We build handling machines in small series and want to offer chip-test plants a robot that fetches trays from racks and drives them to the next rack.
It is to be a collaborative arm with a gripper on a self-driving base, all made here so that we can service it.

1. Volume and cost: 60 a year, at 50,000 euros or less each for parts and labour. There is no money for dies or moulds, and two fitters do the assembly.
2. Arm: carries 12 kg centred on its tool face, gripper included, with the tool's axis 1,150 mm out from the shoulder. The tool face is ISO 9409-1-50-4-M6, to suit other tools.
3. Trays: JEDEC outline, 322.6 x 135.9 mm, up to five in a stack (1.5 kg in all), always level. They must not fall if power fails.
4. Racks: on both sides of the aisle, shelves 800 to 1,300 mm high. Bays are 220 mm wide and 350 mm clear in height. Trays lie end-on, within 30 mm of the front edge, on ledges that leave 10 mm free under the rim.
5. Picking: the robot finds the tray itself when it has parked up to 10 mm off.
6. Load: one stack rides along. The surface that carries it bears 200 N.
7. Travel: at most 700 mm wide with the arm, at 1.2 m/s. It turns round in a 1.2 m aisle.
8. Floor: raised antistatic tiles with steps and hollows up to 4 mm. The robot weighs at most 260 kg and must not hold charge.
9. Power: 48 V, four hours between charges at an average of 400 W. Our charging stations have two contacts 50 mm apart, 90 mm above the floor.
10. Safety: people walk past without fences. The robot stays standing at full reach with full load, also in an emergency stop. Someone at the front or the rear can stop it by hand.
11. Environment: the arm is protected to IP54.
12. Service: the gripper and the battery each come off without dismantling the arm.

# The design

**What the racks and trays ask of the arm**

The gripper hangs from a level tool face and reaches 292 mm down from its top. With the adapter and last joint, the wrist centre runs 422 mm above the gripper's lowest point. Shelves at 800 to 1,300 mm therefore put the wrist 22 to 522 mm above the shoulder, which stands at 1,207 mm once the jacks have raised the robot by 12 mm. On its wheels, the arm's deck lies at 1,030 mm.

The links are 636 and 558 mm, and the wrist adds 106 mm, so full stretch is 1,300 mm. At the required 1,150 mm the elbow is still bent and the arm can move in every direction.

At full stretch, 12 kg puts 12 x 9.81 x 1.3 = 153 N·m on the shoulder. The links add about 133 N·m by estimate, 286 N·m in all. With the tool's axis at 1,150 mm and the upper arm level, which is the worst pose there, about 260 N·m is left.

**Three joint sizes instead of one or six**

One joint size throughout would be simplest to stock. But the large gear, motor and brake weigh 4.95 kg against 0.9 kg for the small set. Three large sets in the wrist would add 12 kg at about 1.2 m, or 143 N·m, and overload the shoulder. Six sizes would leave 60 of each a year. Three sizes give 120 large, 60 medium and 180 small sets.

| Joint | Needs | Gear, rated / peak |
|---|---|---|
| J1 | about 52 N·m to stop the stretched arm | 281 / 459 N·m |
| J2 | about 260 N·m at 1,150 mm | 281 / 459 N·m |
| J3 | about 122 N·m | 140 / 204 N·m |
| J4 | 12 x 9.81 x 0.106 = 12.5 N·m, plus the wrist's own weight | 39 / 70 N·m |
| J5 | under 15 N·m from gripper and trays out to one side of its axis | 39 / 70 N·m |
| J6 | upright in this work, so inertia only | 39 / 70 N·m |

The large motor's 3.9 N·m through 120:1 is 468 N·m before losses, so the gear's 281 N·m sets the lasting limit. J2's brake holds 3.2 x 120 = 384 N·m, more than the 286 N·m at full stretch. Each gear unit brings a crossed roller bearing. The large one has a 110 mm roller circle, where 300 N·m of tilt makes a couple of 2.7 kN.

**Housings and tubes without dies**

Die casting is ruled out by tooling. Milling a large housing from solid starts with a block of 146 x 163 x 162 mm, about 10 kg. Sand casting in A356 round a core gives the barrel, neck and cable room in one piece, and milling then finishes the seats. The three wrist housings differ in length but take the same works.

The arm tubes are also cast round cores and turned outside to a single arc. Their walls are about 3.5 mm. At the waists, 286 N·m in the upper tube and 122 N·m in the forearm give about 8 MPa each.

Hubs and tubes enter sockets with radial screws. J1's peak torque on a 65 mm radius is 7.1 kN, or 353 N on each of 20 M4 screws. Rotor shafts are turned from 42CrMo4 and ground where bearings, seal and wave generator sit. Caps, hoods and the gripper cover are sintered PA12, which needs no mould.

**Holding a stack by form**

Friction jaws would depend on force, and suction would lift only the top tray of a loose stack. Instead, six pins stand at three sides of the stack, each with a 3 mm stainless toe that reaches 4 mm under the rim. The far end stays open, so lengthwise the jaws' grip alone keeps the stack from sliding forward. Two jaws move and the back finger is fixed.

Each jaw opens 12 mm. Fully open, the fingers span 194 mm in the 220 mm bay. The tray starts 113 mm ahead of the tool axis, so the wrist stays outside the rack.

One stepper turns a right- and left-hand screw of 1 mm lead. At 140 N per jaw and an efficiency of 0.35 it needs 0.13 N·m of its 0.18 N·m. A screw with less than 0.5 efficiency does not run back, so the jaws stay shut without power. Beam, jaws and claws are milled from 6061. A wrist camera finds the tray.

**A stepped cabinet**

The arm stands on a front tower and the load table lies behind it at 878 mm. For travel the gripper folds over the table with its toes at about 1,045 mm, above the stack. On a flat 1,030 mm deck the stack would stand in the way of this fold.

Eight shouldered pins hold the tray 10 mm off the table, so the toes can pass beneath. The table is bent 4 mm aluminium. A welded frame of 30 x 50 x 4 mm steel tube and 40 x 15 mm flat bar carries the arm plate, and the panels are laser-cut sheet.

**Turning in the aisle and crossing tiles**

Four omnidirectional wheels would also turn on the spot, but need four drives. Two driven wheels at mid-length do it with two, and the body sweeps a circle of about 0.96 m.

With fixed axles, a 4 mm hollow could leave a driven wheel hanging between the castors. Each wheel therefore slides 10 mm up and down under two springs of about 234 N. With the unit's own weight, a tyre bears about 540 N. The gearmotors turn the 200 mm wheels at 860°/s, which is 1.5 m/s.

**Standing still while the arm reaches out**

Arm and load make about 300 N·m about J1 at full stretch. The rest of the robot weighs about 173 kg, taken at mid-length.

On castors, which can swivel to 179 mm from the centre line, 83 N·m of righting moment is left sideways. A stop at 90°/s² takes about 33 kg·m² x 1.57 rad/s² = 52 N·m of that, and the springs let the body lean. That is too little.

Four jacks at 232 mm to each side and 236 mm fore and aft lift the castors and wheels clear. Forward is then the worst direction: 401 N·m against 255 N·m leaves 146 N·m, or 94 N·m during the stop. Each jack is rated at 2,400 N against a robot weight of 2,060 N, and has 5 mm of stroke to spare for a hollow. Their stroke of 40 mm at 8 mm/s costs 5 s on arrival at each rack and 5 s before leaving.

The safety controller frees the arm only with load on all four jacks. It frees the wheels only with the arm stowed.

**Power and cables**

A 48 V, 50 Ah battery holds 2,400 Wh. One of 40 Ah would last 4.8 h when new, but only 3.8 h once it has aged to 80%. The pack takes 144 LiFePO4 cells of 6 Ah, 32 mm thick and 70 mm long, 16 in series and 9 in parallel. Nested in three layers they fill about 280 x 175 x 212 mm. The case of 200 x 290 x 240 mm leaves room for connectors and electronics, and stands 8 mm clear of the chassis deck.
 Wheels and arm never run together, so one 32 A breaker serves both.

The arm's power, data and camera lines pass through hollow shafts with bores of 18, 15 and 10 mm. The jaw motor's supply runs outside under straps and unplugs at the gripper. Its slack limits how far J6 may turn in a job.

**Assembly and service**

The chassis is built first, then the frame and electrical plate. Joints are built aside and fitted from the foot outwards. Gripper, caps, panels and rear deck follow. Four M6 screws and two plugs release the gripper. With the rear skirts off, its three plugs pulled and four screws out, the battery slides out backwards.

**Check against the brief**

| Need | Verdict |
|---|---|
| Cost | Not costed. Shared joint works, sand castings, printed covers and two drives serve it. Parts, the castings' patterns and core boxes, and the hours of two fitters for 60 a year must still be worked out against the 50,000 euros |
| 12 kg at 1,150 mm | Not yet shown: J2 needs about 260 of 281 N·m, which leaves 7% on estimated link weights. The links must be weighed and the sum redone; if it fails, they must be lightened or J2's gear enlarged |
| Tool face | Met: four M6 on a 50 mm circle, 63 mm boss, 31.5 mm recess and 6 mm pin hole |
| Trays kept without power | To be tested: toes carry them and the screw does not run back, but in a sudden stop only the jaws' grip holds them lengthwise. At an assumed friction of 0.2 that is 2 x 140 x 0.2 = 56 N. Even if the arm stopped dead from 1 m/s, the stack's 0.75 J would carry it only 13 mm, with its middle still over the jaws' toes. To be tried with five trays, as the widest takes most of the grip |
| Shelves and bays | The gripper fits the 220 x 350 mm bay, at 194 mm wide and 292 mm high; drawing a tray out beside the cabinet, at shelves below the 1,030 mm deck, is to be tested |
| Picking when parked 10 mm off | To be tested |
| Table load, 200 N | To be tested |
| Width | Met: 626 of 700 mm over the lidar guards; the stowed housings lie inside that |
| Turning and speed | Met: 0.96 m in a 1.2 m aisle, and 1.5 m/s where 1.2 m/s is asked |
| Tile steps and hollows | To be tested |
| Mass | Open: 210 kg by estimate, perhaps near 240 kg once weighed, against 260 kg allowed. A full list of part weights must settle it before release |
| Antistatic | To be tested: antistatic tyres and a drag strap |
| Four hours | Met: 2,400 / 400 = 6 h with a new battery, and 2,400 x 0.8 / 400 = 4.8 h once it has aged to 80%, with room for cut-off and losses |
| Charging contacts | Met: 50 mm apart, 90 mm high |
| People passing without fences | To be tested: two corner scanners and two side lidars stop the drives, and the arm's links keep to 1 m/s |
| Standing at full reach | Positive margin by calculation; to be tested |
| Stops by hand | Met: one button in front, two at the rear corners |
| IP54 | To be tested |
| Gripper and battery service | Met: four screws and two plugs free the gripper; four screws and three plugs free the battery, behind the rear skirts |

Some points stay open. At full stretch with 12 kg, J2 runs 2% over its gear's average rating, though well under its peak. Either the arm controller must limit the time spent there, or J2 needs a larger gear. A full 12 kg held out at the tray's place would ask about 154 N·m of J3, over its rated 140 N·m, and at least 45 N·m of J4, over its rated 39 N·m; the trays themselves are far lighter. For other tools, a load limit by distance from the tool axis must be worked out and set in the controller. If all power is lost while the arm moves at its 1 m/s limit, the brakes close at once and a foot may lift by an estimated 2 mm. That lift must be worked out for every direction of the arm, and tried on the first robot. It should not fall: at full stretch its weight acts 146 / 2,060 = 71 mm behind the front feet. With a centre of mass no higher than the deck, the rear feet, 472 mm further back, would have to rise 472 x 71 / 1,030 = 33 mm first.

design.py (build123d, millimetres) builds the pieces and their assembly, and ends with product, the parts list, where each made piece names the folder of its shop programs. Part 1 of 5:

FILE: design.py
"""Mobile manipulator: a six-axis 12 kg cobot arm with a tray gripper, on a differential-drive cabinet vehicle."""
import math
from contextlib import contextmanager
from functools import cache, wraps

from build123d import *


class Sizes:
    """A set of named sizes."""

    def __init__(self, **sizes):
        vars(self).update(sizes)


class JointSize(Sizes):
    """One size of joint. Its axis is z, with the cap above and the output below; its neck points along x from the origin."""

    def __init__(self, **sizes):
        super().__init__(**sizes)
        self.end = self.seal - self.seam                          # end of the housing, output face of the gear
        self.gear_seat = self.end + self.gear_l
        self.web = self.gear_seat + 1
        self.front = self.web + self.lip_seal + self.shoulder     # underside of the front rotor bearing
        self.web_top = self.front + self.bearing_w
        self.stack = self.web_top + 0.5 + self.winding
        self.shield = self.stack + self.stack_l + self.winding + 2.5
        self.rear = self.shield - SHIELD_PILOT                    # underside of the rear rotor bearing
        self.brake = self.shield + self.shield_t
        self.encoder = self.brake + self.brake_l + 0.5
        self.board = self.encoder + ENCODER_H + 2
        self.boss = self.top - CAP_BOSS
        self.room_r = self.r - 5
        self.board_r = self.room_r - 1
        self.pilot_r = self.shaft_r + 3.5
        self.drive_r, self.disc_r, self.flat = self.shaft_r - 0.5, self.shaft_r - 0.25, self.shaft_r - 1      # seats with two flats, for wave generator and brake disc
        self.nose_r = self.shaft_r - 1.1                          # seat of the encoder hub
        self.cupped = self.drive_r < self.tube_r + V_RING + 0.5   # the shaft's end is too narrow for the V-ring's lip, and carries a cup
        self.tail = self.gear_seat - self.spline_l - (CUP_LAP + 1 if self.cupped else 2.2)      # lower end of the rotor shaft
        self.lip_face = self.tail - CUP_FLOOR * self.cupped
        self.neck_bush = self.board_r - self.bush_d / 2 - 1.5


# Screws: pitch, clearance hole, cap head's diameter and its key
PITCH = {2.5: 0.45, 3: 0.5, 4: 0.7, 5: 0.8, 6: 1, 8: 1.25, 10: 1.5}
CLEAR = {2.5: 2.9, 3: 3.4, 4: 4.5, 5: 5.5, 6: 6.6, 8: 9, 10: 11}
HEAD = {2.5: 4.5, 3: 5.5, 4: 7, 5: 8.5, 6: 10, 8: 13, 10: 16}
KEY = {2.5: 2, 3: 2.5, 4: 3, 5: 4, 6: 5, 8: 6, 10: 8}
PRESS, BEARING_FIT = 0.045, 0.005          # on the radius: interference in acetal, and of a k5 journal
SLIP, WIDE_SLIP, BOND = 0.02, 0.04, 0.04   # on the radius: play of a pilot and of a large spigot, glue line
TIGHT, FLAT_PLAY = 0.02, 0.05              # on the radius: interference between metals, play at a flat
DRIVE_FIT = 0.015                          # on the radius: a wave generator's interference on its ground seat, which carries over ten times the motor's torque

SHOULDER_H, UPPER_ARM, FOREARM, FLANGE_L = 165, 636, 558, 113
FOREARM_OFFSET = 21
ARM_Y = -135
Q1, Q2, Q3, Q5 = 12.5, 13.5, -129, 90
Q4 = -90 - Q2 - Q3                         # the flange looks straight down

# Sockets that take a hub or a tube: outside radius, bore radius, depth, radial screws and their row's distance from the mouth
BIG_SOCKET = Sizes(name="large", r=70, bore=65, w=13, wall=7, m=4, screw=10, n=20, row=7, play=WIDE_SLIP)
MID_SOCKET = Sizes(name="medium", r=56, bore=51, w=13, wall=7, m=4, screw=10, n=16, row=7, play=WIDE_SLIP)
FORE_SOCKET = Sizes(name="forearm", r=45, bore=40, w=14, wall=7, m=4, screw=10, n=16, row=8, play=SLIP)
WRIST_SOCKET = Sizes(name="small", r=41, bore=37, w=9.5, wall=5, m=3, screw=8, n=8, row=5, play=SLIP)
CLOCK_D, CLOCK_L, CLOCK_AT, CLOCK_SLOT = 4, 8, 5.2, 7.5      # a radial dowel in each spigot enters a slot in the socket's lip
BAND_T, SUNK = 1, 0.3                      # band over the radial screws; their heads lie this far under its seat
BAND_GRIP = 0.25                           # the band presses this far on its seat

# Joints
SHIELD_PILOT, ENCODER_H, WAVE_H = 2, 6.5, 1.2
CAP_WALL, CAP_BOSS, GASKET_T, GASKET_GAP = 2.5, 8.9, 3, 2
BOARD_T, BOARD_NOTCH, CHANNEL_W = 1.6, 14, 18
NOSE, TUBE_BEARING_W, RING_Z, CLIP_GROOVE, TUBE_COLLAR = (-6, -2.2), 4, 3, (0.7, 0.4), (0.5, 1.5)
V_RING, CUP_LAP, CUP_FLOOR = 3, 4, 1.5
LARGE = JointSize(
    name="Large", r=73, seam=90, neck=90, top=93.5, seal=7, blend=8, rim=62, slant=13, socket=BIG_SOCKET, post_r=60, posts=(45, 135, 225, 315),
    gear=32, ratio=120, gear_r=67, gear_l=56, spline_r=41, spline_l=17, roller_r=55, roller_w=22, bolt_r=62, hub_r=46, m=5, n=12,
    gear_screw=55, hub_screw=20, hub_t=10, bearing="6806", shaft_r=15, bearing_r=21, bearing_w=7, race_r=16.75, lip_seal=5, shoulder=2, preload=300,
    stator_r=55, rotor_r=35, stack_l=25, winding=5.5, shield_t=8, brake_r=41, brake_l=14, brake_screw=20, lead_r=46, lead_d=9,
    tube_r=10, tube_bore=9, tube_bearing="6704", tube_bearing_r=13.5, bush_d=12,
    watts=750, motor_nm=3.9, brake_nm=3.2, rated=281, peak=459, speed=120, grams=(3200, 860, 330, 560))
MEDIUM = JointSize(
    name="Medium", r=60, seam=70, neck=88, top=89, seal=5, blend=8, rim=50, slant=13, socket=MID_SOCKET, post_r=48, posts=(45, 135, 225, 315),
    gear=25, ratio=100, gear_r=54, gear_l=46, spline_r=32, spline_l=12, roller_r=43, roller_w=18, bolt_r=49.5, hub_r=35, m=4, n=12,
    gear_screw=45, hub_screw=16, hub_t=8, bearing="6805", shaft_r=12.5, bearing_r=18.5, bearing_w=7, race_r=14.4, lip_seal=4, shoulder=1.5, preload=170,
    stator_r=42.5, rotor_r=27, stack_l=20, winding=4, shield_t=8, brake_r=32, brake_l=11, brake_screw=16, lead_r=36, lead_d=8,
    tube_r=8.5, tube_bore=7.5, tube_bearing="6703", tube_bearing_r=11.5, bush_d=12,
    watts=480, motor_nm=2, brake_nm=2, rated=140, peak=204, speed=180, grams=(1500, 420, 140, 290))
WRIST = dict(
    name="Small", r=43, top=64, seal=3, blend=4, rim=34, slant=16, socket=WRIST_SOCKET, post_r=33, posts=(90, 210, 330),
    gear=17, ratio=100, gear_r=38, gear_l=33, spline_r=22, spline_l=8, roller_r=30, roller_w=13, bolt_r=34.5, hub_r=24, m=3, n=8,
    gear_screw=30, hub_screw=12, hub_t=6, bearing="6803", shaft_r=8.5, bearing_r=13, bearing_w=5, race_r=9.95, lip_seal=3, shoulder=1.5, preload=90,
    stator_r=29, rotor_r=18, stack_l=12, winding=3.5, shield_t=6, brake_r=21.5, brake_l=11, brake_screw=16, lead_r=25, lead_d=5.5,
    tube_r=6, tube_bore=5, tube_bearing="6701", tube_bearing_r=9, bush_d=9,
    watts=160, motor_nm=0.55, brake_nm=0.6, rated=39, peak=70, speed=180, grams=(620, 130, 45, 110))
WRIST_1, WRIST_2, WRIST_3 = (JointSize(seam=seam, neck=neck, **WRIST) for seam, neck in ((82, 72), (53, 53), (70, 53)))      # the same works in three housings
SMALL = WRIST_2

# Foot, tubes and elbow bend
FOOT_H = SHOULDER_H - LARGE.seam
FOOT_R, FOOT_BOLT_R, LUG_R, LUG_H, FOOT_DOWEL_R = 78, 90, 16, 14, 71
FOOT_BORE = (64, 61.5)                     # cored
BEND_H = 2 * LARGE.neck - MEDIUM.seam - FOREARM_OFFSET
BEND_L, BEND_WALL, TUBE_WALL = 104, 6.5, 3.5
# Tubes: sockets at root and tip, length, radius and place of the waist, and the angle of the tip's dowel
UPPER_TUBE = Sizes(root=BIG_SOCKET, tip=MID_SOCKET, length=UPPER_ARM - LARGE.neck - MEDIUM.neck, waist=(59.5, 215), clock=0)
FORE_TUBE = Sizes(root=FORE_SOCKET, tip=WRIST_SOCKET, length=FOREARM - BEND_L - WRIST_1.neck, waist=(40.5, 230), clock=180)
STRAP_W, STRAP_T, OUTER_CABLE, TOOL_LEAD = 50, 3, 6.5, 4
UPPER_STRAPS, FORE_STRAPS = (132, 340), (105, 272)     # from the start of each tube
UPPER_BUCKLES, FORE_BUCKLES = (110, 160), (85, 135)      # round the tube from the cable

# Tool flange to ISO 9409-1-50-4-M6, and the camera pod; heights from the flange's face
ISO_CIRCLE, ISO_BOSS, ISO_RECESS, ISO_DOWEL = 50, 63, 31.5, 6
FLANGE_H = FLANGE_L - WRIST_3.seam
FLANGE_FLOOR, FLANGE_ROOM = 12, 33
LIGHT_Z, LIGHT_H, LIGHT_R = 5, 4, 37
POD_W, POD_D, POD_Y, POD_TOP, POD_END, POD_WALL = 60, 70, 79, 39, -67, 2.5
PLUG_Z, PLUG_ANGLE = 24, -55
POD_SCREWS, POD_WIRE = (13, 29), 22
TOOL_BOARD_R, TOOL_POST_R, TOOL_POSTS, TOOL_POST_H, TOOL_TIE_Y = 31, 27, (30, 150, 270), 5, -12

# Gripper for JEDEC trays (322.6 x 135.9); heights from the top of its beam
ADAPTER_H, BEAM_T, BODY_H, COVER_WALL = 17, 10, 62, 2
BODY = [(-30, 41), (29, 41), (122, 84), (318, 84)]     # half of the outline
TRAY_X, JAW_X, TRAY_L, TRAY_W, STROKE, SQUEEZE = 275, 281, 324, 138, 12, 2      # room for the tray as drawn; each jaw opens by STROKE and shuts by SQUEEZE
JAW_W, JAW_WINDOW, BACK_W, BACK_FOOT, FINGER_T = 66, (46, 20), 46, 58, 14
ROD_D, ROD_X, ROD_L, ROD_TOP = 8, 16, 70, -140
CROSS_Z, CROSS_H, CROSS_T, CHEEK, CLAW_Z, CLAW = -148, 18, 18, (5, 26), -186, (52, 16, 45)
PRONG_D, PRONG_X, PRONG_L, PRONG_IN = 10, 18, 73, 15
TOE_D, TOE_T = 18, 3
RAIL_L, CARRIAGE_H, CARRIAGE_Y, SCREW_Z, STEPPER, STEPPER_L, STEPPER_HOLES = 162, 13, 45.5, -41, 35, 36, 26
LIMIT_AT, LIMIT_D, LIMIT_L, LIMIT_IN, LIMIT_SLOT = (22, 55), 8, 24, 6.5, (9, 5.5)      # a pin in the beam runs in a slot in each jaw, and stops it at both ends

# Cabinet
HALF_W, HALF_L, CORNER, SHEET, BRACKET_SHEET = 255, 415, 25, 1.5, 2
DECK, DECK_T, SKIN_Z, SKIN_TOP = 1030, 20, 311, 1007
COWL_Y, PLATE_Y, TOWER_Y = -232, -243, 10
REAR_DECK, REAR_DECK_T, TABLE_Z, TABLE_T, TABLE_Y = 784, 8, 878, 4, (20, 350)
DOOR_X, DOOR_Z, DOOR_GAP, DOOR_RIM = 213.5, (340, 1009), 2.5, 16
HINGE_AT, HINGE_Z = (207, -409), (430, 930)
STAY_PIVOT, STAY_POST, STAY_Z, STAY_T, DOOR_SWING = (110, -402), (10, -387), 350, 2.5, 88
PEG_Z, HOOK_LIP = 900, 2
SCREEN, SCREEN_Z, EYE_Z = (166, 124), 811, 920         # 162 x 121.5, free all round
SCREEN_BEZEL, SCREEN_CASE, SCREEN_STUDS = (164, 123), (188, 146), (202, 134)      # the case holds a module of 183 x 141
PORT_AT, PORT, PORT_SCREWS = (103, 678), (80, 66), (100, 84)
LATCH_AT, SIDE_LATCH_AT, LATCH, LATCH_CUT, SPINDLE_UP = (-173, 658), (-62, 543), (30, 118), (24, 106), 36
VENT_AT, VENT, VENT_T, FAN, FAN_HOLES, FAN_GUARD_T = (-306, 934), 120, 6, 92, 82.5, 3
LAMP_AT, SONAR_AT, LIDAR_AT = (-112, 952), ((-112, 983), (-112, 908)), (-150, 835)
SIDE_SLOT, LOUVRES, LOUVRE_PITCH = (-224, -34, 1001), 11, 9      # the slot under the arm plate: its ends and its lower edge
STOP_Y, BOX_AT, BOX = -378, (137, -372), (174, 70, 30)
REAR_STOPS = [(-180, 382), (180, 382)]     # behind the load table, within reach from the rear and from both sides
# The hood's crown, from the foot out to its nose: distance from the arm's axis, half width, height
HOOD = [(40, 53, 66), (80, 53, 66), (120, 52, 61), (155, 49, 48), (185, 44, 35), (205, 35, 27), (216, 22, 18), (221, 8, 7)]
HOOD_WALL, HOOD_FULL = 3, 3.2              # how full its sections are: 2 is an ellipse
VAULT = Sizes(x=155, half=44, high=31, front=-215, back=0, ribs=(-90, -72, -54, -36, -18))
PIN_X, PIN_Y, PIN_H, STUB_Y, STUB_H = 235, (150, 325), 140, 55, 40

# Frame
POST, POST_WALL, POST_R, BAR = (30, 50), 4, 6, (40, 15)
FRAME_X = HALF_W - SHEET
POST_Y = (COWL_Y, TOWER_Y - SHEET - POST[1] / 2, 355)
FRAME_END, MID_TUBE_Z = 385, 670

# Chassis
FLOOR_Z, FLOOR_T, CHASSIS_Z, CHASSIS_T, INSET, SKIRT_T = 50, 10, 310, 12, 4, 2
WHEEL_R, WHEEL_W, TYRE_T, TRACK = 100, 44, 15, 380
GUIDE_Y, GUIDE_D, GUIDE_L, GUIDE_POST, TRAVEL = 128, 16, 200, (120, 70), 10
CARRIER_X, CARRIER_T, EAR, EAR_Z, MOTOR_TILT, GEARBOX_BOLT_R, WHEEL_BOLT_R = 146, 14, 40, (-20, 50), 30, 39, 18
GEARBOX_PILOT, BUSH_D, SPRING_PLATE_T, GUIDE_FLANGE = 64, 28, 10, 3
BUSH_SEAT, SLEEVE_BORE = BUSH_D + 2 * SLIP, GUIDE_D / 2 + 0.1
CASTOR_AT, CASTOR_H, CASTOR_R, CASTOR_TRAIL, CASTOR_HOLES = (197, 330), 100, 32.5, 18, 52
SEAT, SEAT_T, PILLAR_AT = (90, 132), 6, (195, 200)
JACK_AT, JACK, JACK_HOLES, JACK_MOTOR_L, RAM_D, JACK_FOOT = (232, 236), (36, 44, 105), (22, 34), 60, 20, (30, 8)
JACK_UP, JACK_LIFT = 28, TRAVEL + 2        # from where the feet touch; lifted, the wheels hang on their droop collars
JACK_SPARE, JACK_FORCE, JACK_MOTOR_D = 5, 2400, 36      # stroke left for a hollow in the floor
SCANNER_AT, SCAN_SLOT = (222, 382), (160, 202)
RIB, RIB_X, RIB_Y, BATTERY = (12, 30), 108, (97, 385), (200, 290, 240)

UP, DOWN = (0, 0, 1), (0, 0, -1)
ON = (Align.CENTER, Align.CENTER, Align.MIN)


# ---------------------------------------------------------------- features

DRILLED = []


def piece(build):
    """Builds a piece once, and keeps the list of its drilled holes with it."""
    @cache
    @wraps(build)
    def once(*sizes):
        DRILLED.clear()
        shape = build(*sizes)
        shape.holes = list(DRILLED)
        return shape
    return once


def polar(r, angle, z=0):
    return (r * math.cos(math.radians(angle)), r * math.sin(math.radians(angle)), z)


def spaced(n):
    """n even angles, half a step off the x axis."""
    return [(k + 0.5) * 360 / n for k in range(n)]


def circle_of(r, n, z):
    return [polar(r, a, z) for a in spaced(n)]


def corners(w, h, z=0, at=(0, 0)):
    return [(at[0] + sx * w / 2, at[1] + sy * h / 2, z) for sx in (-1, 1) for sy in (-1, 1)]


def outline(points, plane=Plane.XY):
    """A sketch through points (u, v); a third number rounds that corner."""
    with BuildSketch(plane) as sketch:
        Polygon(*[p[:2] for p in points], align=None)
        for p in points:
            if len(p) > 2:
                fillet(sketch.vertices().sort_by_distance((p[0], p[1], 0))[0], p[2])
    return sketch.sketch


def turned(points, mode=Mode.ADD, plane=Plane.XZ):
    """Revolves a profile of points (r, z); a third number chamfers that corner."""
    profile = []
    for k, p in enumerate(points):
        if len(p) > 2:
            here = Vector(*p[:2])
            profile += [tuple(here + (Vector(*q[:2]) - here).normalized() * p[2])[:2] for q in (points[k - 1], points[(k + 1) % len(points)])]
        else:
            profile.append(p)
    revolve(outline(profile, plane), Axis(plane.origin, plane.y_dir), mode=mode)


def ring(inner, outer, z0, z1, mode=Mode.ADD, plane=Plane.XZ):
    turned([(inner, z0), (outer, z0), (outer, z1), (inner, z1)], mode, plane)


def prism(points, z0, z1, mode=Mode.ADD, plane=Plane.XY):
    extrude(outline(points, plane.offset(z0)), z1 - z0, dir=plane.z_dir, mode=mode)


def block(x0, x1, y0, y1, z0, z1, r=0, mode=Mode.ADD, plane=Plane.XY):
    """A box between limits; r rounds its upright edges."""
    prism([p + ((r,) if r else ()) for p in ((x0, y0), (x1, y0), (x1, y1), (x0, y1))], z0, z1, mode, plane)


def pad(at, size, z0, z1, r=0, mode=Mode.ADD, plane=Plane.XY):
    """A box about a middle."""
    block(at[0] - size[0] / 2, at[0] + size[0] / 2, at[1] - size[1] / 2, at[1] + size[1] / 2, z0, z1, r, mode, plane)


def frames(points, along):
    ways = along if isinstance(along, list) else [along] * len(points)
    return [Plane(origin=p, z_dir=w).location for p, w in zip(points, ways)]


def rods(points, along, d, length, mode=Mode.ADD):
    with Locations(*frames(points, along)):
        Cylinder(d / 2, length, align=ON, mode=mode)


def pierce(points, along, d, length):
    """Round holes that are cut or printed with the piece's outline."""
    rods(points, along, d, length, Mode.SUBTRACT)


def drill(points, along, d, depth, tap=False, blind=False, ream=False, sink=None, cbore=None):
    """Drilled holes. A blind one runs on past its thread or reamed length and ends in the drill's point. sink: (diameter, how far sunk); cbore: (diameter, depth)."""
    r, pilot = d / 2, (d - PITCH[d] if tap else d - 0.15 if ream else d) / 2
    full = depth + blind * (3 * PITCH[d] if tap else 1 if ream else 0)
    profile = [(r, 0)]
    if sink:
        profile = [(sink[0] / 2 + sink[1], 0), (r, sink[0] / 2 + sink[1] - r)]
    if cbore:
        profile = [(cbore[0] / 2, 0), (cbore[0] / 2, cbore[1]), (r, cbore[1])]
    profile += [(r, depth)] + ([(pilot, depth), (pilot, full)] if full > depth else [])
    profile += [(0, full + blind * pilot * math.tan(math.radians(20))), (0, 0)]
    cutter = revolve(outline(profile, Plane.XZ), Axis.Z, mode=Mode.PRIVATE)
    places = frames(points, along)
    with Locations(*places):
        add(cutter, mode=Mode.SUBTRACT)
    for place in places:
        DRILLED.append(dict(at=tuple(place.position), along=tuple(place.z_axis.direction), d=d, depth=depth, full=full, tap=tap, blind=blind, ream=ream, sink=sink, cbore=cbore))


def tap(points, along, m, depth, blind=True):
    drill(points, along, m, depth, tap=True, blind=blind)


def inward(n):
    return [polar(-1, a) for a in spaced(n)]


def socket(s, mouth):
    """The seat of a hub or tube behind the plane mouth: bore, seat of the band, slot for the dowel, countersunk radial holes."""
    half = Plane(mouth.origin, x_dir=mouth.x_dir, z_dir=-mouth.y_dir)
    turned([(0, -s.w), (s.bore, -s.w), (s.bore, -0.5), (s.bore + 0.5, 0), (0, 0)], Mode.SUBTRACT, half)
    ring(s.r - BAND_T, s.r + 6, -s.w, 0, Mode.SUBTRACT, half)
    pad((s.bore, 0), (14, CLOCK_D + 2 * SLIP), -CLOCK_SLOT, 0, mode=Mode.SUBTRACT, plane=mouth)
    points = [mouth.from_local_coords(p) for p in circle_of(s.r - BAND_T, s.n, -s.row)]
    ways = [mouth.from_local_coords(w) - mouth.origin for w in inward(s.n)]
    drill(points, ways, CLEAR[s.m], s.r - BAND_T - s.bore + 0.2, sink=(2.24 * s.m, SUNK))


def spigot_holes(s, shoulder, sense=-1, clock=0):
    """Radial threads and the dowel's hole of a spigot that stands out from its shoulder, down or up."""
    tap(circle_of(s.bore, s.n, shoulder + sense * s.row), inward(s.n), s.m, s.wall + 0.2, blind=False)
    drill([polar(s.bore, clock, shoulder + sense * CLOCK_AT)], polar(-1, clock), CLOCK_D, s.wall + 0.2, ream=True)


def double_d(j, r, z0, z1):
    """The bore of a hub that the two flats of a rotor shaft drive."""
    with BuildSketch(Plane.XY.offset(z0)) as bore:
        Circle(r)
        Rectangle(2 * j.shaft_r, 2 * j.flat, mode=Mode.INTERSECT)
    extrude(bore.sketch, z1 - z0, mode=Mode.SUBTRACT)


def folded(path, t, r, z0, z1, plane=Plane.XY):
    """A sheet of thickness t, bent square with inside radius r. It lies to the left of path, which is one of its faces."""
    points = [Vector(*p) for p in path]
    ways = [(b - a).normalized() for a, b in zip(points, points[1:])]
    lefts = [Vector(-w.Y, w.X) * t for w in ways]
    near, far = [path[0]], [tuple(points[0] + lefts[0])[:2]]
    for k in range(1, len(path) - 1):
        left_turn = ways[k - 1].cross(ways[k]).Z > 0
        near.append((*path[k], r + t * left_turn))
        far.append((*tuple(points[k] + lefts[k - 1] + lefts[k])[:2], r + t * (not left_turn)))
    prism(near + [path[-1], tuple(points[-1] + lefts[-1])[:2]] + far[::-1], z0, z1, plane=plane)


# ---------------------------------------------------------------- standard parts

@piece
def make_screw(kind, m, length):
    tip = [(m / 2, -length, min(0.12 * m, 0.6)), (0, -length)]
    with BuildPart() as part:
        if kind == "ISO4762":
            top, key = m, KEY[m]
            turned([(0, top), (HEAD[m] / 2, top, 0.1 * m), (HEAD[m] / 2, 0), (m / 2, 0)] + tip)
        elif kind == "ISO7380":
            top, key = 0.55 * m, 0.62 * m
            turned([(0, top), (0.42 * m, top), (0.86 * m, 0.22 * m), (0.95 * m, 0.08 * m), (0.95 * m, 0), (m / 2, 0)] + tip)
        else:
            top, key = 0, 0.62 * m
            turned([(0, top), (1.12 * m, 0), (m / 2, -0.62 * m)] + tip)
        with BuildSketch(Plane.XY.offset(top)):
            RegularPolygon(key / 2, 6, major_radius=False)
        extrude(amount=-0.4 * m, mode=Mode.SUBTRACT)
    return part.part


@piece
def make_nut(m, flats, high):
    with BuildPart() as part:
        with BuildSketch():
            RegularPolygon(flats / 2, 6, major_radius=False)
            Circle(m / 2, mode=Mode.SUBTRACT)
        extrude(amount=high)
    return part.part


@piece
def make_post(m, length, stud):
    """Hexagon spacer with a stud below and a thread above."""
    with BuildPart() as part:
        with BuildSketch():
            RegularPolygon(HEAD[m] / 2, 6, major_radius=False)
        extrude(amount=length)
        rods([(0, 0, 0)], DOWN, m, stud)
        tap([(0, 0, length)], DOWN, m, 2.5 * m)
    return part.part


@piece
def make_dowel(d, length):
    with BuildPart() as part:
        turned([(0, 0), (d / 2, 0, d / 10), (d / 2, length, d / 10), (0, length)])
    return part.part


@piece
def make_set_screw():
    with BuildPart() as part:
        turned([(0, 0), (2, 0), (2, -5, 0.5), (0, -5)])
        with BuildSketch():
            RegularPolygon(1, 6, major_radius=False)
        extrude(amount=-2, mode=Mode.SUBTRACT)
    return part.part


@piece
def make_insert():
    with BuildPart() as part:
        ring(1.5, 2, -4, 0)
    return part.part


@piece
def make_stud():
    with BuildPart() as part:
        turned([(0, 0), (1.5, 0), (1.5, 10, 0.35), (0, 10)])
    return part.part


@piece
def make_ring(inner, outer, high):
    with BuildPart() as part:
        ring(inner, outer, 0, high)
    return part.part


@piece
def make_race(seat, track, high):
    """One ring of a ball bearing, from its seat to its track."""
    with BuildPart() as part:
        turned([(seat, 0), (track, 0), (track, high / 2 - 0.6), (track - 0.6, high / 2), (track, high / 2 + 0.6), (track, high), (seat, high)])
    return part.part


# ---------------------------------------------------------------- joints

def rim_plane(j, lift=0):
    """The slanted face between housing and cap, highest over the neck."""
    return Plane((0, 0, j.rim), x_dir=(math.cos(math.radians(j.slant)), 0, math.sin(math.radians(j.slant))),
                 z_dir=(-math.sin(math.radians(j.slant)), 0, math.cos(math.radians(j.slant)))).offset(lift)


def neck_mouth(j):
    return Plane((j.neck, 0, 0), x_dir=DOWN, z_dir=(1, 0, 0))


@cache
def housing_skin(j, stock=0):
    """Barrel and neck, blended; stock lengthens the three ends."""
    with BuildPart() as part:
        with Locations((0, 0, j.end - stock)):
            Cylinder(j.r, j.top - j.end + 2 * stock, align=ON, rotation=(0, 0, 180))
        with Locations(((j.neck + stock) / 2, 0, 0)):
            Cylinder(j.socket.r, j.neck + stock, rotation=(0, 90, 0))
        fillet(part.edges().filter_by(GeomType.BSPLINE), j.blend)
    return part.part


@cache
def neck_room(j, stock=0):
    """The cored room in the neck, and the cable channel that leads from it past the stator."""
    with BuildPart() as part:
        rods([(0.4 * j.r, 0, 0)], (1, 0, 0), 2 * j.socket.bore - 5, j.neck + stock - 0.4 * j.r)
        rods([(0, 0, j.shield)], DOWN, 2 * j.r - 1, 2 * j.seam, Mode.SUBTRACT)
        if j.shield > 0:
            block(-CHANNEL_W / 2, CHANNEL_W / 2, -8, j.shield + 16, j.stator_r + 4, j.neck - 1, 6, plane=Plane.YZ)
    return part.part


def housing_bore(j):
    """From the output up: gear seat, lip seal, front bearing, stator, seat of the shield."""
    return [(j.gear_r + 0.5, j.end), (j.gear_r, j.end + 0.5), (j.gear_r, j.gear_seat), (j.spline_r + 2, j.gear_seat), (j.spline_r + 2, j.web),
            (j.bearing_r, j.web), (j.bearing_r, j.web + j.lip_seal), (j.bearing_r - 1.5, j.web + j.lip_seal), (j.bearing_r - 1.5, j.front),
            (j.bearing_r, j.front), (j.bearing_r, j.web_top), (j.stator_r - 1.5, j.web_top), (j.stator_r - 1.5, j.stack), (j.stator_r, j.stack),
            (j.stator_r, j.shield), (j.room_r, j.shield), (j.room_r, j.top)]


@piece
def make_housing(j):
    skin, room = housing_skin(j), neck_room(j)
    with BuildPart() as part:
        add(skin)
        split(bisect_by=rim_plane(j), keep=Keep.BOTTOM)
        add(room, mode=Mode.SUBTRACT)
        turned([(0, j.end)] + housing_bore(j) + [(0, j.top)], Mode.SUBTRACT)
        socket(j.socket, neck_mouth(j))
        tap(circle_of(j.bolt_r, j.n, j.gear_seat), UP, j.m, 2 * j.m + 1)
        tap([polar(j.post_r, a, j.shield) for a in j.posts], DOWN, 3, 9)
    return part.part


def cap_profile(j, wall):
    knee = j.rim + j.r * math.tan(math.radians(j.slant)) + 1.5
    return [(0, 0), (j.r - wall, 0), (j.r - wall, knee, 4), (0.9 * j.r - wall, j.top - wall, 3.5 - wall), (0, j.top - wall)]


@piece
def make_cap(j):
    with BuildPart() as part:
        revolve(outline(cap_profile(j, 0), Plane.XZ), Axis.Z)
        revolve(outline(cap_profile(j, CAP_WALL), Plane.XZ), Axis.Z, mode=Mode.SUBTRACT)
        rods([polar(j.post_r, a, j.boss) for a in j.posts], UP, 10, CAP_BOSS - 1.5)
        split(bisect_by=rim_plane(j, GASKET_GAP), keep=Keep.TOP)
        pierce([polar(j.post_r, a, j.top) for a in j.posts], DOWN, 6.5, CAP_BOSS - 3)
        pierce([polar(j.post_r, a, j.top) for a in j.posts], DOWN, 3.6, CAP_BOSS)
    return part.part


@piece
def make_gasket(j):
    long = 1 / math.cos(math.radians(j.slant))
    with BuildPart() as part:
        with BuildSketch():
            Ellipse(j.r * long, j.r)
            Ellipse((j.r - 4) * long, j.r - 4, mode=Mode.SUBTRACT)
        extrude(amount=GASKET_T)
    return part.part


@piece
def make_band(s):
    with BuildPart() as part:
        ring(s.r - BAND_T - BAND_GRIP, s.r, -s.w, 0)
    return part.part


def tube_seat(j):
    return j.tube_r + 0.05


@piece
def make_hub(j):
    """Output hub; z = 0 is the face on the gear."""
    s, seam = j.socket, -j.seal
    low = seam - s.w + 0.5
    with BuildPart() as part:
        turned([(tube_seat(j), 3, 0.5), (j.pilot_r - SLIP, 3, 0.5), (j.pilot_r - SLIP, 0), (j.roller_r - 1, 0), (j.roller_r - 1, -1), (s.r - 2, -1), (s.r - 2, seam),
                (s.bore - s.play, seam), (s.bore - s.play, low, 0.5), (s.bore - s.wall, low), (s.bore - s.wall, -j.hub_t), (tube_seat(j), -j.hub_t, 0.15)])
        drill(circle_of(j.hub_r, j.n, 0), DOWN, CLEAR[j.m], j.hub_t)
        spigot_holes(s, seam)
    return part.part


@piece
def make_seam_seal(j):
    with BuildPart() as part:
        inner, outer, lip = j.socket.r - 2 + SLIP, j.r - 1, 0.3 + j.seal / 25
        turned([(inner, 0.2 - j.seal), (outer, 0.2 - j.seal), (outer, lip), (outer - 1, lip), (outer - 2, -1), (inner, -1)])
    return part.part


def cable_tube_flank(j):
    """What is ground, from the collar up: press seat, its lead-in, the long journal."""
    seat = tube_seat(j) + TIGHT
    return [(j.tube_r + TUBE_COLLAR[0], -j.hub_t), (seat, -j.hub_t), (seat, 2), (j.tube_r, 3), (j.tube_r, j.encoder + ENCODER_H + 0.2 - j.end)]


@piece
def make_cable_tube(j, ground=True):
    """Pressed into the hub up to its collar, and borne at its top in the encoder hub: guards the wires, and turns the output encoder."""
    flank, low = cable_tube_flank(j), -j.hub_t - TUBE_COLLAR[1]
    (collar, _), (_, top) = flank[0], flank[-1]
    with BuildPart() as part:
        turned([(j.tube_bore, low, 0.5), (collar, low), *(flank if ground else [(collar, top - TUBE_COLLAR[0])]), (j.tube_r - 0.3, top + 0.3), (j.tube_bore, top + 0.3, 0.3)])
    return part.part


@piece
def rotor_blank(j, stock=0):
    """z = 0 is the gear's seat. From below: wave generator, lip seal and bearing, rotor, bearing, brake disc, encoder hub. stock: left on the journals and the wave generator's seat for grinding."""
    z = lambda level: level - j.gear_seat
    drive = j.drive_r + DRIVE_FIT + stock
    journal, seat, nose, low, top = j.shaft_r + BEARING_FIT + stock, j.disc_r - SLIP, j.nose_r + TIGHT, z(j.encoder + NOSE[0]), z(j.encoder + NOSE[1])
    with BuildPart() as part:
        turned([(j.tube_r + 0.5, z(j.tail)), (drive, z(j.tail), 0.4 + stock), (drive, -0.5), (journal, -0.5, 0.25), (journal, z(j.web_top)),
                (j.race_r - 0.2, z(j.web_top), 0.3), (j.race_r - 0.2, z(j.rear), 0.3), (journal, z(j.rear)), (journal, z(j.brake), 0.15), (seat, z(j.brake)),
                (seat, low, 0.2), (nose, low), (nose, top, 0.3), (j.tube_r + 0.5, top)])
    return part.part


def clip_groove(j):
    """Radius, lower and upper flank."""
    return j.drive_r - CLIP_GROOVE[1], -j.spline_l - CLIP_GROOVE[0], -j.spline_l


def shaft_flats(j):
    """Each pair of flats, from its end of the shaft to its shoulder."""
    return (j.tail - j.gear_seat, -0.5), (j.encoder + NOSE[1] - j.gear_seat, j.brake - j.gear_seat)


@piece
def make_rotor_shaft(j):
    blank, (groove, *flanks) = rotor_blank(j), clip_groove(j)
    with BuildPart() as part:
        add(blank)
        ring(groove, j.shaft_r, *flanks, Mode.SUBTRACT)
        for ends in shaft_flats(j):
            for side in (-1, 1):
                pad((0, side * (j.flat - FLAT_PLAY + 1)), (2 * j.shaft_r, 2), *sorted(ends), mode=Mode.SUBTRACT)
    return part.part


@piece
def make_retaining_ring(j):
    """Coiled ring without lugs; with the shaft's shoulder it takes the wave generator's thrust."""
    groove, low, high = clip_groove(j)
    with BuildPart() as part:
        ring(groove, groove + 2, low + 0.05, high - 0.05)
        pad((0, groove + 1), (1.5, 4), low, high, mode=Mode.SUBTRACT)
    return part.part


def brake_screws(j, z):
    return [polar(j.brake_r - 3.25, a, z) for a in (0, 120, 240)]


@piece
def make_shield(j):
    """Carries the rear rotor bearing and the brake; z = 0 is its seat in the housing."""
    floor, seat = j.bearing_w + WAVE_H - SHIELD_PILOT, j.bearing_r + 0.011      # H7; the ring floats, and the wave spring preloads it
    pilot = j.stator_r - (WIDE_SLIP if j is LARGE else SLIP)
    with BuildPart() as part:
        turned([(seat, -SHIELD_PILOT, 0.4), (pilot, -SHIELD_PILOT, 0.5), (pilot, 0), (j.post_r + 4, 0), (j.post_r + 4, j.shield_t, 0.5),
                (j.bearing_r - 2, j.shield_t), (j.bearing_r - 2, floor), (seat, floor)])
        drill([polar(j.post_r, a, j.shield_t) for a in j.posts], DOWN, CLEAR[3], j.shield_t)
        drill([(-j.lead_r, 0, j.shield_t)], DOWN, j.lead_d, j.shield_t + SHIELD_PILOT)
        tap(brake_screws(j, j.shield_t), DOWN, 3, j.shield_t + SHIELD_PILOT, blind=False)
    return part.part


def gear_sunk(j):
    """How deep the heads of the gear's screws lie in the outer ring."""
    return j.gear_l - j.gear_screw + 2 * j.m - 1


@piece
def make_roller_outer(j):
    """Outer ring of the crossed roller bearing, with the skirt that reaches the circular spline; z = 0 is the output face."""
    middle, top = j.roller_w / 2, j.gear_l - j.spline_l
    with BuildPart() as part:
        turned([(j.roller_r + 0.05, 1), (j.gear_r - 0.2, 1), (j.gear_r - 0.2, top), (j.roller_r + 1, top), (j.roller_r + 1, j.roller_w), (j.roller_r + 0.05, j.roller_w),
                (j.roller_r + 0.05, middle + 1.2), (j.roller_r + 1.2, middle), (j.roller_r + 0.05, middle - 1.2)])
        drill(circle_of(j.bolt_r, j.n, 0), UP, CLEAR[j.m], top, cbore=(HEAD[j.m] + 0.4, gear_sunk(j)))
    return part.part


@piece
def make_roller_inner(j):
    middle = j.roller_w / 2
    with BuildPart() as part:
        turned([(j.pilot_r, 0, 0.5), (j.roller_r - 0.05, 0), (j.roller_r - 0.05, middle - 1.2), (j.roller_r - 1.2, middle), (j.roller_r - 0.05, middle + 1.2),
                (j.roller_r - 0.05, j.roller_w), (j.pilot_r, j.roller_w)])
        tap(circle_of(j.hub_r, j.n, 0), UP, j.m, 2 * j.m + 2)
    return part.part


@piece
def make_flexspline(j):
    with BuildPart() as part:
        turned([(j.pilot_r, j.roller_w), (j.pilot_r + 6, j.roller_w), (j.pilot_r + 6, j.roller_w + 2), (j.spline_r - 0.05, j.roller_w + 2), (j.spline_r - 0.05, j.gear_l - 0.5),
                (j.spline_r - 0.8, j.gear_l - 0.5), (j.spline_r - 0.8, j.roller_w + 3), (j.pilot_r, j.roller_w + 3)])
    return part.part


@piece
def make_circular_spline(j):
    with BuildPart() as part:
        turned([(j.spline_r + 0.05, j.gear_l - j.spline_l), (j.gear_r - SLIP, j.gear_l - j.spline_l), (j.gear_r - SLIP, j.gear_l, 0.5), (j.spline_r + 0.05, j.gear_l)])
        drill(circle_of(j.bolt_r, j.n, j.gear_l), DOWN, CLEAR[j.m], j.spline_l)
    return part.part


@piece
def make_wave_generator(j):
    with BuildPart() as part:
        with BuildSketch(Plane.XY.offset(j.gear_l - j.spline_l)):
            Ellipse(j.spline_r - 0.9, j.spline_r - 1.7)
        extrude(amount=j.spline_l - 0.5)
        double_d(j, j.drive_r, j.gear_l - j.spline_l, j.gear_l)
        tap(circle_of(j.shaft_r + 4, 2, j.gear_l - j.spline_l), UP, 3, j.spline_l - 0.5, blind=False)      # for a puller, once the gear is drawn off it
    return part.part


@piece
def make_stator(j):
    """Laminations with potted end windings; z = 0 is the stack's underside."""
    bore, outer = j.rotor_r + 0.5, j.stator_r - SLIP
    with BuildPart() as part:
        ring(bore, outer, 0, j.stack_l)
        turned([(bore + 1, -j.winding, 1), (outer - 2, -j.winding, 1), (outer - 2, j.stack_l + j.winding, 1), (bore + 1, j.stack_l + j.winding, 1)])
    return part.part


@piece
def make_rotor(j):
    """Back iron with 16 magnets."""
    with BuildPart() as part:
        ring(j.race_r - 0.2 + SLIP, j.rotor_r, 0, j.stack_l)
        with PolarLocations(j.rotor_r, 16):
            Box(4, 1, j.stack_l, align=ON, mode=Mode.SUBTRACT)
    return part.part


@piece
def make_lip_seal(j):
    with BuildPart() as part:
        turned([(j.bearing_r, 0), (j.bearing_r, j.lip_seal), (j.shaft_r + 1, j.lip_seal), (j.shaft_r, 1), (j.shaft_r, 0.5), (j.shaft_r + 0.8, 0.5),
                (j.shaft_r + 1.8, j.lip_seal - 1), (j.bearing_r - 1.2, j.lip_seal - 1), (j.bearing_r - 1.2, 0)])
    return part.part


@piece
def make_v_ring(j):
    """Stretched on the cable tube, it keeps the gear's grease out of the hollow shaft; z = 0 is the face that its lip runs on."""
    bore, outer = 0.975 * j.tube_r, j.tube_r + V_RING
    with BuildPart() as part:
        turned([(bore, -4.5), (outer, -4.5), (outer, -2), (j.tube_r + 1.4, -2), (outer, 0.2), (outer - 0.7, 0.2), (bore, -2)])
    return part.part


@piece
def make_seal_cup(j, stock=0):
    """Bonded and sealed on the rotor shaft's end, z = 0; the V-ring runs on its ground underside."""
    bore, seat, outer, low = j.tube_r + 0.5, j.drive_r + DRIVE_FIT + BOND, j.tube_r + V_RING + 1.5, -CUP_FLOOR - stock
    with BuildPart() as part:
        turned([(bore, low), (outer, low, 0.3 + stock), (outer, CUP_LAP, 0.3), (seat, CUP_LAP, 0.3), (seat, 0), (bore, 0)])
    return part.part


@piece
def make_brake(j):
    """Friction plate, armature and coil body of the spring-applied brake."""
    bore, disc = j.shaft_r + 3.5, j.brake_r - 6
    with BuildPart() as part:
        turned([(bore, 0), (j.brake_r, 0), (j.brake_r, j.brake_l, 0.3), (bore, j.brake_l), (bore, 4.1), (disc + 0.5, 4.1), (disc + 0.5, 1.9), (bore, 1.9)])
        drill(brake_screws(j, j.brake_l), DOWN, CLEAR[3], j.brake_l)
    return part.part


@piece
def make_brake_disc(j):
    """Floats on the shaft's flats, and so finds its own place between plate and armature."""
    with BuildPart() as part:
        turned([(0, 1), (j.shaft_r + 3, 1), (j.shaft_r + 3, 2), (j.brake_r - 6, 2), (j.brake_r - 6, 4), (j.shaft_r + 3, 4), (j.shaft_r + 3, 4.8), (0, 4.8)])
        double_d(j, j.disc_r, 0, 5)
    return part.part


@piece
def make_encoder_hub(j):
    """Pressed on the rotor shaft, it carries the motor's ring and the cable tube's bearing. A puller under its flange draws it off with both rings."""
    sleeve, rim, seat, floor = j.shaft_r + 2, j.tube_r + 8 - SLIP, j.tube_bearing_r - BEARING_FIT, RING_Z - TUBE_BEARING_W
    with BuildPart() as part:
        turned([(j.nose_r, NOSE[0], 0.2), (sleeve, NOSE[0], 0.3), (sleeve, 1.5), (j.tube_r + 10, 1.5), (j.tube_r + 10, RING_Z), (rim, RING_Z), (rim, RING_Z + 2.5, 0.3),
                (rim - 1.2, RING_Z + 2.5), (rim - 1.2, RING_Z), (seat, RING_Z, 0.3), (seat, floor), (seat - 0.9, floor), (seat - 0.9, floor - 1), (j.nose_r, floor - 1)])
    return part.part


@piece
def make_output_encoder(j):
    """Its boss stands on the inner ring of the tube's bearing, which sets the gap to the sensor."""
    bore, top = j.tube_r - TIGHT / 2, ENCODER_H + 0.5
    with BuildPart() as part:
        turned([(bore, RING_Z), (j.tube_r + 1, RING_Z), (j.tube_r + 1, RING_Z + 0.6), (j.tube_r + 6, RING_Z + 0.6), (j.tube_r + 6, top), (bore, top)])
    return part.part


# Places on the driver boards of the bus's terminals and signal plugs, for the wires from the shaft and from the neck, and of the camera line's two sockets
BUS_PLACES = {"Large": {"shaft": ((-21, 26), (0, 25)), "neck": ((37, 26), (52, 20)), "camera": (19, 40)},
              "Medium": {"shaft": ((-16, 27), (-29, 18)), "neck": ((25, 24), (41, 17)), "camera": (4, 36)},
              "Small": {"shaft": ((-13.5, 21), (-24, 13.5)), "neck": ((13.5, 21), (24, 13.5)), "camera": (0, 25)}}


@piece
def make_driver_board(j):
    """Round, with a hole and a slot for the bushes of the bus, and a notch for the leads of motor and brake."""
    with BuildPart() as part:
        ring(j.bush_d / 2, j.board_r, 0, BOARD_T)
        with BuildSketch():
            with Locations((j.board_r, 0)):
                SlotCenterToCenter(2 * (j.board_r - j.neck_bush), j.bush_d)
        extrude(amount=BOARD_T, mode=Mode.SUBTRACT)
        pad((-j.board_r, 0), (14, BOARD_NOTCH), 0, BOARD_T, 2, Mode.SUBTRACT)
        pierce([polar(j.post_r, a) for a in j.posts], UP, 3.2, BOARD_T)
    return part.part


@piece
def make_wire_bush(hole, bore):
    """Slit rubber bush that grips the bus in a board; z = 0 is the board's underside."""
    r = hole / 2
    with BuildPart() as part:
        turned([(bore / 2, -0.9, 0.6), (r + 0.7, -0.9, 0.4), (r + 0.7, 0), (r, 0), (r, BOARD_T), (r + 1.5, BOARD_T), (r + 1.5, BOARD_T + 1.5, 0.5), (bore / 2, BOARD_T + 1.5, 0.6)])
    return part.part


# ---------------------------------------------------------------- links

@cache
def foot_skin(stock=0):
    s = BIG_SOCKET
    with BuildPart() as part:
        turned([(0, -stock), (FOOT_R + stock * (FOOT_R - s.r) / (FOOT_H - s.w), -stock), (s.r, FOOT_H - s.w), (s.r - 0.3, FOOT_H + stock), (0, FOOT_H + stock)])
        for a in (45, 135):
            with BuildSketch(Plane.XY.offset(-stock)):
                SlotCenterToCenter(2 * FOOT_BOLT_R, 2 * (LUG_R + stock * math.tan(math.radians(3))), rotation=a)
            extrude(amount=LUG_H + 1 + stock, taper=3)
    return part.part


@piece
def make_foot():
    s, skin = BIG_SOCKET, foot_skin()
    with BuildPart() as part:
        add(skin)
        turned([(0, 0), (FOOT_BORE[0], 0), (FOOT_BORE[1], FOOT_H), (0, FOOT_H)], Mode.SUBTRACT)
        socket(s, Plane.XY.offset(FOOT_H))
        drill(circle_of(FOOT_BOLT_R, 4, LUG_H + 1), DOWN, CLEAR[10], LUG_H + 1, cbore=(18, 1))
        drill([(side * FOOT_DOWEL_R, 0, 0) for side in (-1, 1)], UP, 6.05, 9, ream=True, blind=True)
    return part.part


def tube_arc(t):
    return [(t.root.r, 0), t.waist, (t.tip.r, t.length)]


def tube_radius(t, z):
    """Outside radius of a tube, which is one arc from end to end."""
    arc = Edge.make_three_point_arc(*tube_arc(t))
    return arc.arc_center.X - math.sqrt(arc.radius ** 2 - (z - arc.arc_center.Y) ** 2)


@piece
def make_arm_tube(t):
    """Upper tube or forearm, in one piece with both spigots."""
    a, b, length = t.root, t.tip, t.length
    low, high = 0.5 - a.w, length + b.w - 0.5
    inside = [(tube_radius(t, z) - TUBE_WALL, z) for z in (length - 30, t.waist[1], 30)]
    with BuildPart() as part:
        with BuildSketch(Plane.XZ):
            with BuildLine():
                ThreePointArc(*tube_arc(t))
                Polyline((b.r, length), (b.bore - b.play, length), (b.bore - b.play, high - 0.5), (b.bore - b.play - 0.5, high), (b.bore - b.wall, high), (b.bore - b.wall, length - 4), inside[0])
                ThreePointArc(*inside)
                Polyline(inside[2], (a.bore - a.wall, 4), (a.bore - a.wall, low), (a.bore - a.play - 0.5, low), (a.bore - a.play, low + 0.5), (a.bore - a.play, 0), (a.r, 0))
            make_face()
        revolve(axis=Axis.Z)
        spigot_holes(a, 0)
        spigot_holes(b, length, 1, t.clock)
    return part.part


BEND_MOUTHS = (Plane.XY.offset(BEND_H), Plane((BEND_L, 0, 0), x_dir=DOWN, z_dir=(1, 0, 0)))


@cache
def bend_body(wall=0, stock=0):
    """The elbow bend, lofted from the socket on J3 (above) round to the forearm's (along x); with wall, the room inside."""
    a, b = MID_SOCKET, FORE_SOCKET
    high, long = BEND_H - a.w + 1, BEND_L - b.w + 1
    with BuildPart() as part:
        for k in range(9):
            turn = math.radians(90 * k / 8)
            middle = (long * (1 - math.cos(turn)), 0, high * (1 - math.sin(turn)))
            with BuildSketch(Plane(middle, x_dir=(math.cos(turn), 0, math.sin(turn)), z_dir=(math.sin(turn), 0, -math.cos(turn)))):
                Circle(b.r + (a.r - b.r) * math.cos(turn) ** 2 - wall)
        loft()
        rods([(0, 0, high)], UP, 2 * (a.r - wall) - 1, a.w - 1 + stock)
        rods([(long, 0, 0)], (1, 0, 0), 2 * (b.r - wall) - 1, b.w - 1 + stock)
    return part.part


@piece
def make_elbow_bend():
    skin, room = bend_body(), bend_body(BEND_WALL)
    with BuildPart() as part:
        add(skin)
        add(room, mode=Mode.SUBTRACT)
        socket(MID_SOCKET, BEND_MOUTHS[0])
        socket(FORE_SOCKET, BEND_MOUTHS[1])
    return part.part


def strap_eye(r0, r1):
    return max(r0, r1) + 1 + OUTER_CABLE / 2


@piece
def make_strap(r0, r1, buckle):
    """Hook-and-loop strap round a tube of these radii, with its loop for the cable at +x and its buckle."""
    with BuildPart() as part:
        turned([(0, 0), (r0 + STRAP_T, 0), (r1 + STRAP_T, STRAP_W), (0, STRAP_W)])
        rods([(strap_eye(r0, r1), 0, 0)], UP, OUTER_CABLE + 4, STRAP_W)
        with PolarLocations((r0 + r1) / 2 + STRAP_T, 1, start_angle=buckle):
            Box(6, 20, STRAP_W, align=ON)
            with Locations((3, 0, 3)):
                Box(3, 12, STRAP_W - 6, align=ON, mode=Mode.SUBTRACT)
        turned([(0, 0), (r0, 0), (r1, STRAP_W), (0, STRAP_W)], Mode.SUBTRACT)
        pierce([(strap_eye(r0, r1), 0, 0)], UP, OUTER_CABLE, STRAP_W)
    return part.part


SADDLE_H, PLATE_TURNS = 8, {4: 0, 6: 240}


@piece
def make_cable_plate():
    """Lies on a wrist cap, under its screws; the outer cable is tied on its open saddle."""
    with BuildPart() as part:
        Cylinder(41, 4, align=ON)
        fillet(part.edges().filter_by(GeomType.CIRCLE), 1.5)
        rods([polar(SMALL.post_r, a) for a in SMALL.posts], DOWN, 6, CAP_BOSS - 3)
        pad((0, 0), (14, 7), 4, SADDLE_H, 1.5)
        pad((0, 0), (5.5, 7), 4, SADDLE_H - 2, mode=Mode.SUBTRACT)
        pierce([polar(SMALL.post_r, a, 4) for a in SMALL.posts], DOWN, 3.4, CAP_BOSS + 1)
    return part.part


WRIST_MOUNT = (-25, -30)                   # round the last housing from +x, and under its neck's axis


@piece
def make_wrist_mount():
    """Tie mount with a hollow back, on the last wrist housing, for jobs in which J6 turns little; the cable lies along x."""
    with BuildPart() as part:
        pad((0, 0), (28, 16), -1, 2, 3)
        pad((0, 0), (14, 7), 2, MOUNT_H, 1.5)
        pad((0, 0), (5.5, 7), 2, 3.5, mode=Mode.SUBTRACT)
        pierce([(-14, 0, -SMALL.r)], (1, 0, 0), 2 * SMALL.r, 28)
    return part.part


NECK_MOUNT_X, TUBE_MOUNT_Z = 62, 45        # from J1's axis, and from the start of the upper tube

@piece
def make_shoulder_mount():
    """Tie mount with a hollow back, one on each side of J2; the cable lies along x, round the neck or tube."""
    with BuildPart() as part:
        pad((0, 0), (22, 12), -1, 2, 3)
        pad((0, 0), (10, 7), 2, MOUNT_H, 1.5)
        pad((0, 0), (5.5, 7), 2, 3.5, mode=Mode.SUBTRACT)
        pierce([(0, -6, -BIG_SOCKET.r)], (0, 1, 0), 2 * BIG_SOCKET.r, 12)
    return part.part


# ---------------------------------------------------------------- tool flange and camera

@piece
def make_tool_flange():
    s = WRIST_SOCKET
    with BuildPart() as part:
        turned([(0, 6), (ISO_RECESS / 2, 6), (ISO_RECESS / 2, 0, 0.5), (ISO_BOSS / 2, 0, 0.5), (ISO_BOSS / 2, LIGHT_Z), (LIGHT_R, LIGHT_Z, 0.5), (LIGHT_R, LIGHT_Z + LIGHT_H),
                (s.r, LIGHT_Z + LIGHT_H), (s.r, FLANGE_H), (FLANGE_ROOM, FLANGE_H), (FLANGE_ROOM, FLANGE_FLOOR), (0, FLANGE_FLOOR)])
        socket(s, Plane.XY.offset(FLANGE_H))
        tap(circle_of(ISO_CIRCLE / 2, 4, 0), UP, 6, FLANGE_FLOOR, blind=False)
        drill([(ISO_CIRCLE / 2, 0, 0)], UP, ISO_DOWEL, 7, ream=True, blind=True)
        tap([polar(TOOL_POST_R, a, FLANGE_FLOOR) for a in TOOL_POSTS], DOWN, 3, 6.5)
        tap([(0, s.r, z) for z in POD_SCREWS], (0, -1, 0), 3, 5.5)
        drill([(0, s.r, POD_WIRE)], (0, -1, 0), 7, s.r - FLANGE_ROOM + 0.5)
        drill([(-LIGHT_R - 1.5, 0, LIGHT_Z + 0.7)], (1, 0, 1), 3, 11)      # leads of the status ring
        drill([polar(s.r, PLUG_ANGLE, PLUG_Z)], polar(-1, PLUG_ANGLE), 8, s.r - FLANGE_ROOM + 0.5, ream=True)
    return part.part


@piece
def make_status_ring():
    with BuildPart() as part:
        ring(LIGHT_R + BOND, WRIST_SOCKET.r, 0, LIGHT_H)
    return part.part


@piece
def make_tool_board():
    with BuildPart() as part:
        Cylinder(TOOL_BOARD_R, BOARD_T, align=ON)
        pad((-TOOL_BOARD_R, 0), (12, 8), 0, BOARD_T, 2, Mode.SUBTRACT)
        pierce([polar(TOOL_POST_R, a) for a in TOOL_POSTS], UP, 3.2, BOARD_T)
        pierce([(side * 3, TOOL_TIE_Y, 0) for side in (-1, 1)], UP, 3, BOARD_T)      # for the tie that holds the bus
    return part.part


LENS_SCREWS = [(0, POD_Y + side * (POD_D / 2 - 5), POD_END) for side in (-1, 1)]


@piece
def make_camera_pod():
    back = POD_Y + POD_D / 2
    with BuildPart() as room:
        pad((0, POD_Y), (POD_W - 2 * POD_WALL, POD_D - 2 * POD_WALL), POD_END, POD_TOP - POD_WALL, 20 - POD_WALL)
        fillet(room.edges().group_by(Axis.Z)[-1], 16 - POD_WALL)
    with BuildPart() as part:
        pad((0, POD_Y), (POD_W, POD_D), POD_END, POD_TOP, 20)
        fillet(part.edges().group_by(Axis.Z)[-1], 16)
        add(room.part, mode=Mode.SUBTRACT)
        block(-9, 9, 38, 53, LIGHT_Z + LIGHT_H + 0.3, FLANGE_H - WRIST_SOCKET.w - 0.3)
        Cylinder(WRIST_SOCKET.r, FLANGE_H, align=ON, mode=Mode.SUBTRACT)
        rods(LENS_SCREWS, UP, 8, 12)
        pierce(LENS_SCREWS, UP, 4, 8)
        pierce([(0, 36, z) for z in POD_SCREWS], (0, 1, 0), 3.5, 17)
        pierce([(0, 53, z) for z in POD_SCREWS], (0, 1, 0), 6.5, back)
        pierce([(0, 36, POD_WIRE)], (0, 1, 0), 7, 17)
        pierce([(0, back - 5, -15)], (0, 1, 0), 12, 6)
    return part.part


CAMERA_SCREWS = [(side * 20, POD_Y, POD_END - 3) for side in (-1, 1)]


@piece
def make_lens_plate():
    with BuildPart() as part:
        pad((0, POD_Y), (POD_W, POD_D), POD_END - 3, POD_END, 20)
        pierce([(0, POD_Y, POD_END)], DOWN, 32.5, 3)
        pierce(LENS_SCREWS, DOWN, 3.5, 3)
        pierce(CAMERA_SCREWS, UP, 3.5, 3)
    return part.part


@piece
def make_wrist_camera():
    with BuildPart() as part:
        pad((0, 0), (47, 38), 0, 34, 6)
        turned([(0, 0), (16, 0), (16, -4, 0.5), (9, -4), (8, -2), (0, -2.8)])
        tap([(side * 20, 0, 0) for side in (-1, 1)], UP, 3, 7)
        pad((0, 0), (12, 5), 34, 39)
        rods([(0, 12, 34)], UP, 2, 1.3)      # U.FL socket
    return part.part


@piece
def make_panel_round(d, rim, proud, deep):
    """A round panel unit (key, sensor, camera, socket): its rim lies on z = 0."""
    with BuildPart() as part:
        turned([(0, -deep), (d / 2, -deep, 0.5), (d / 2, 0), (rim / 2, 0), (rim / 2, proud, 0.8), (d / 2 - 1.5, proud), (d / 2 - 2, proud - 0.8), (0, proud - 0.4)])
    return part.part


@piece
def make_angled_plug():
    """M8 plug: goes on along -z, and its cable leaves along +x."""
    with BuildPart() as part:
        turned([(0, 3), (5, 3), (5, 0), (6, 0), (6, 8), (4.5, 8), (4.5, 19, 1), (0, 19)])
        rods([(0, 0, 14)], (1, 0, 0), 8, 14)
    return part.part


@piece
def make_grommet(hole, wall, bore):
    """z = 0 is the outside of the wall."""
    with BuildPart() as part:
        turned([(bore / 2, 3), (hole / 2 + 3, 3, 1.5), (hole / 2 + 3, 0), (hole / 2, 0), (hole / 2, -wall), (hole / 2 + 1, -wall), (hole / 2 - 0.5, -wall - 2.5), (bore / 2, -wall - 2.5)])
    return part.part


# ---------------------------------------------------------------- gripper

@piece
def make_tool_adapter():
    """Between flange and beam, with the counterpart of ISO 9409-1-50-4-M6."""
    with BuildPart() as part:
        turned([(10, -4), (ISO_RECESS / 2 - SLIP, -4, 0.5), (ISO_RECESS / 2 - SLIP, 0), (30, 0), (WRIST_SOCKET.r, 3), (WRIST_SOCKET.r, ADAPTER_H, 0.5), (ISO_RECESS / 2 - WIDE_SLIP, ADAPTER_H),
                (ISO_RECESS / 2 - WIDE_SLIP, ADAPTER_H + 5, 0.5), (10, ADAPTER_H + 5)])
        drill(circle_of(ISO_CIRCLE / 2, 4, ADAPTER_H), DOWN, CLEAR[6], ADAPTER_H)
        drill([(ISO_CIRCLE / 2, 0, ADAPTER_H)], DOWN, ISO_DOWEL, ADAPTER_H, ream=True)
    return part.part


def body_outline(inset, r):
    slope = math.atan2(BODY[2][1] - BODY[1][1], BODY[2][0] - BODY[1][0])
    shift = (inset, inset * math.tan(slope / 2), inset * math.tan(slope / 2), -inset)
    half = [(x + dx, y - inset, round_to) for (x, y), dx, round_to in zip(BODY, shift, (r, 7 + inset, r, r))]
    return [(x, -y, r) for x, y, r in half] + half[::-1]


def flank():
    """The place of the tool lead's grommet on the slanted flank of the cover."""
    along = (Vector(*BODY[2]) - Vector(*BODY[1])).normalized()
    at = Vector(*BODY[1]) + along * 60
    return Plane((at.X, -at.Y, -28), z_dir=(-along.Y, -along.X, 0))


CABLE_ENTRY = (60, 37, 0)
BACK_X = TRAY_X - TRAY_L / 2               # inner face of the back finger
COVER_SCREWS = [(x, side * y, -BODY_H) for x, y in ((40, 28), (225, 68)) for side in (-1, 1)]
RAIL_SCREWS = [(JAW_X, y, -BEAM_T) for y in range(-75, 76, 25)]
CARRIAGE, CARRIAGE_HOLES = (27, 45.4), (20, 20)      # MGN12H
BRACKET_Y, BRACKET_T = -STEPPER_L / 2, 8
BRACKET_SCREWS = [(JAW_X + side * 22, BRACKET_Y - BRACKET_T / 2, 0) for side in (-1, 1)]
BACK_SCREWS = [(BACK_X - FINGER_T / 2, side * ROD_X, 0) for side in (-1, 1)]
LIMIT_PINS = {side: (JAW_X + side * LIMIT_AT[0], side * LIMIT_AT[1], -BEAM_T) for side in (-1, 1)}
LIMIT_SLOT_AT, LIMIT_SLOT_L = (LIMIT_AT[0], LIMIT_AT[1] - (STROKE - SQUEEZE) / 2), STROKE + SQUEEZE + LIMIT_D
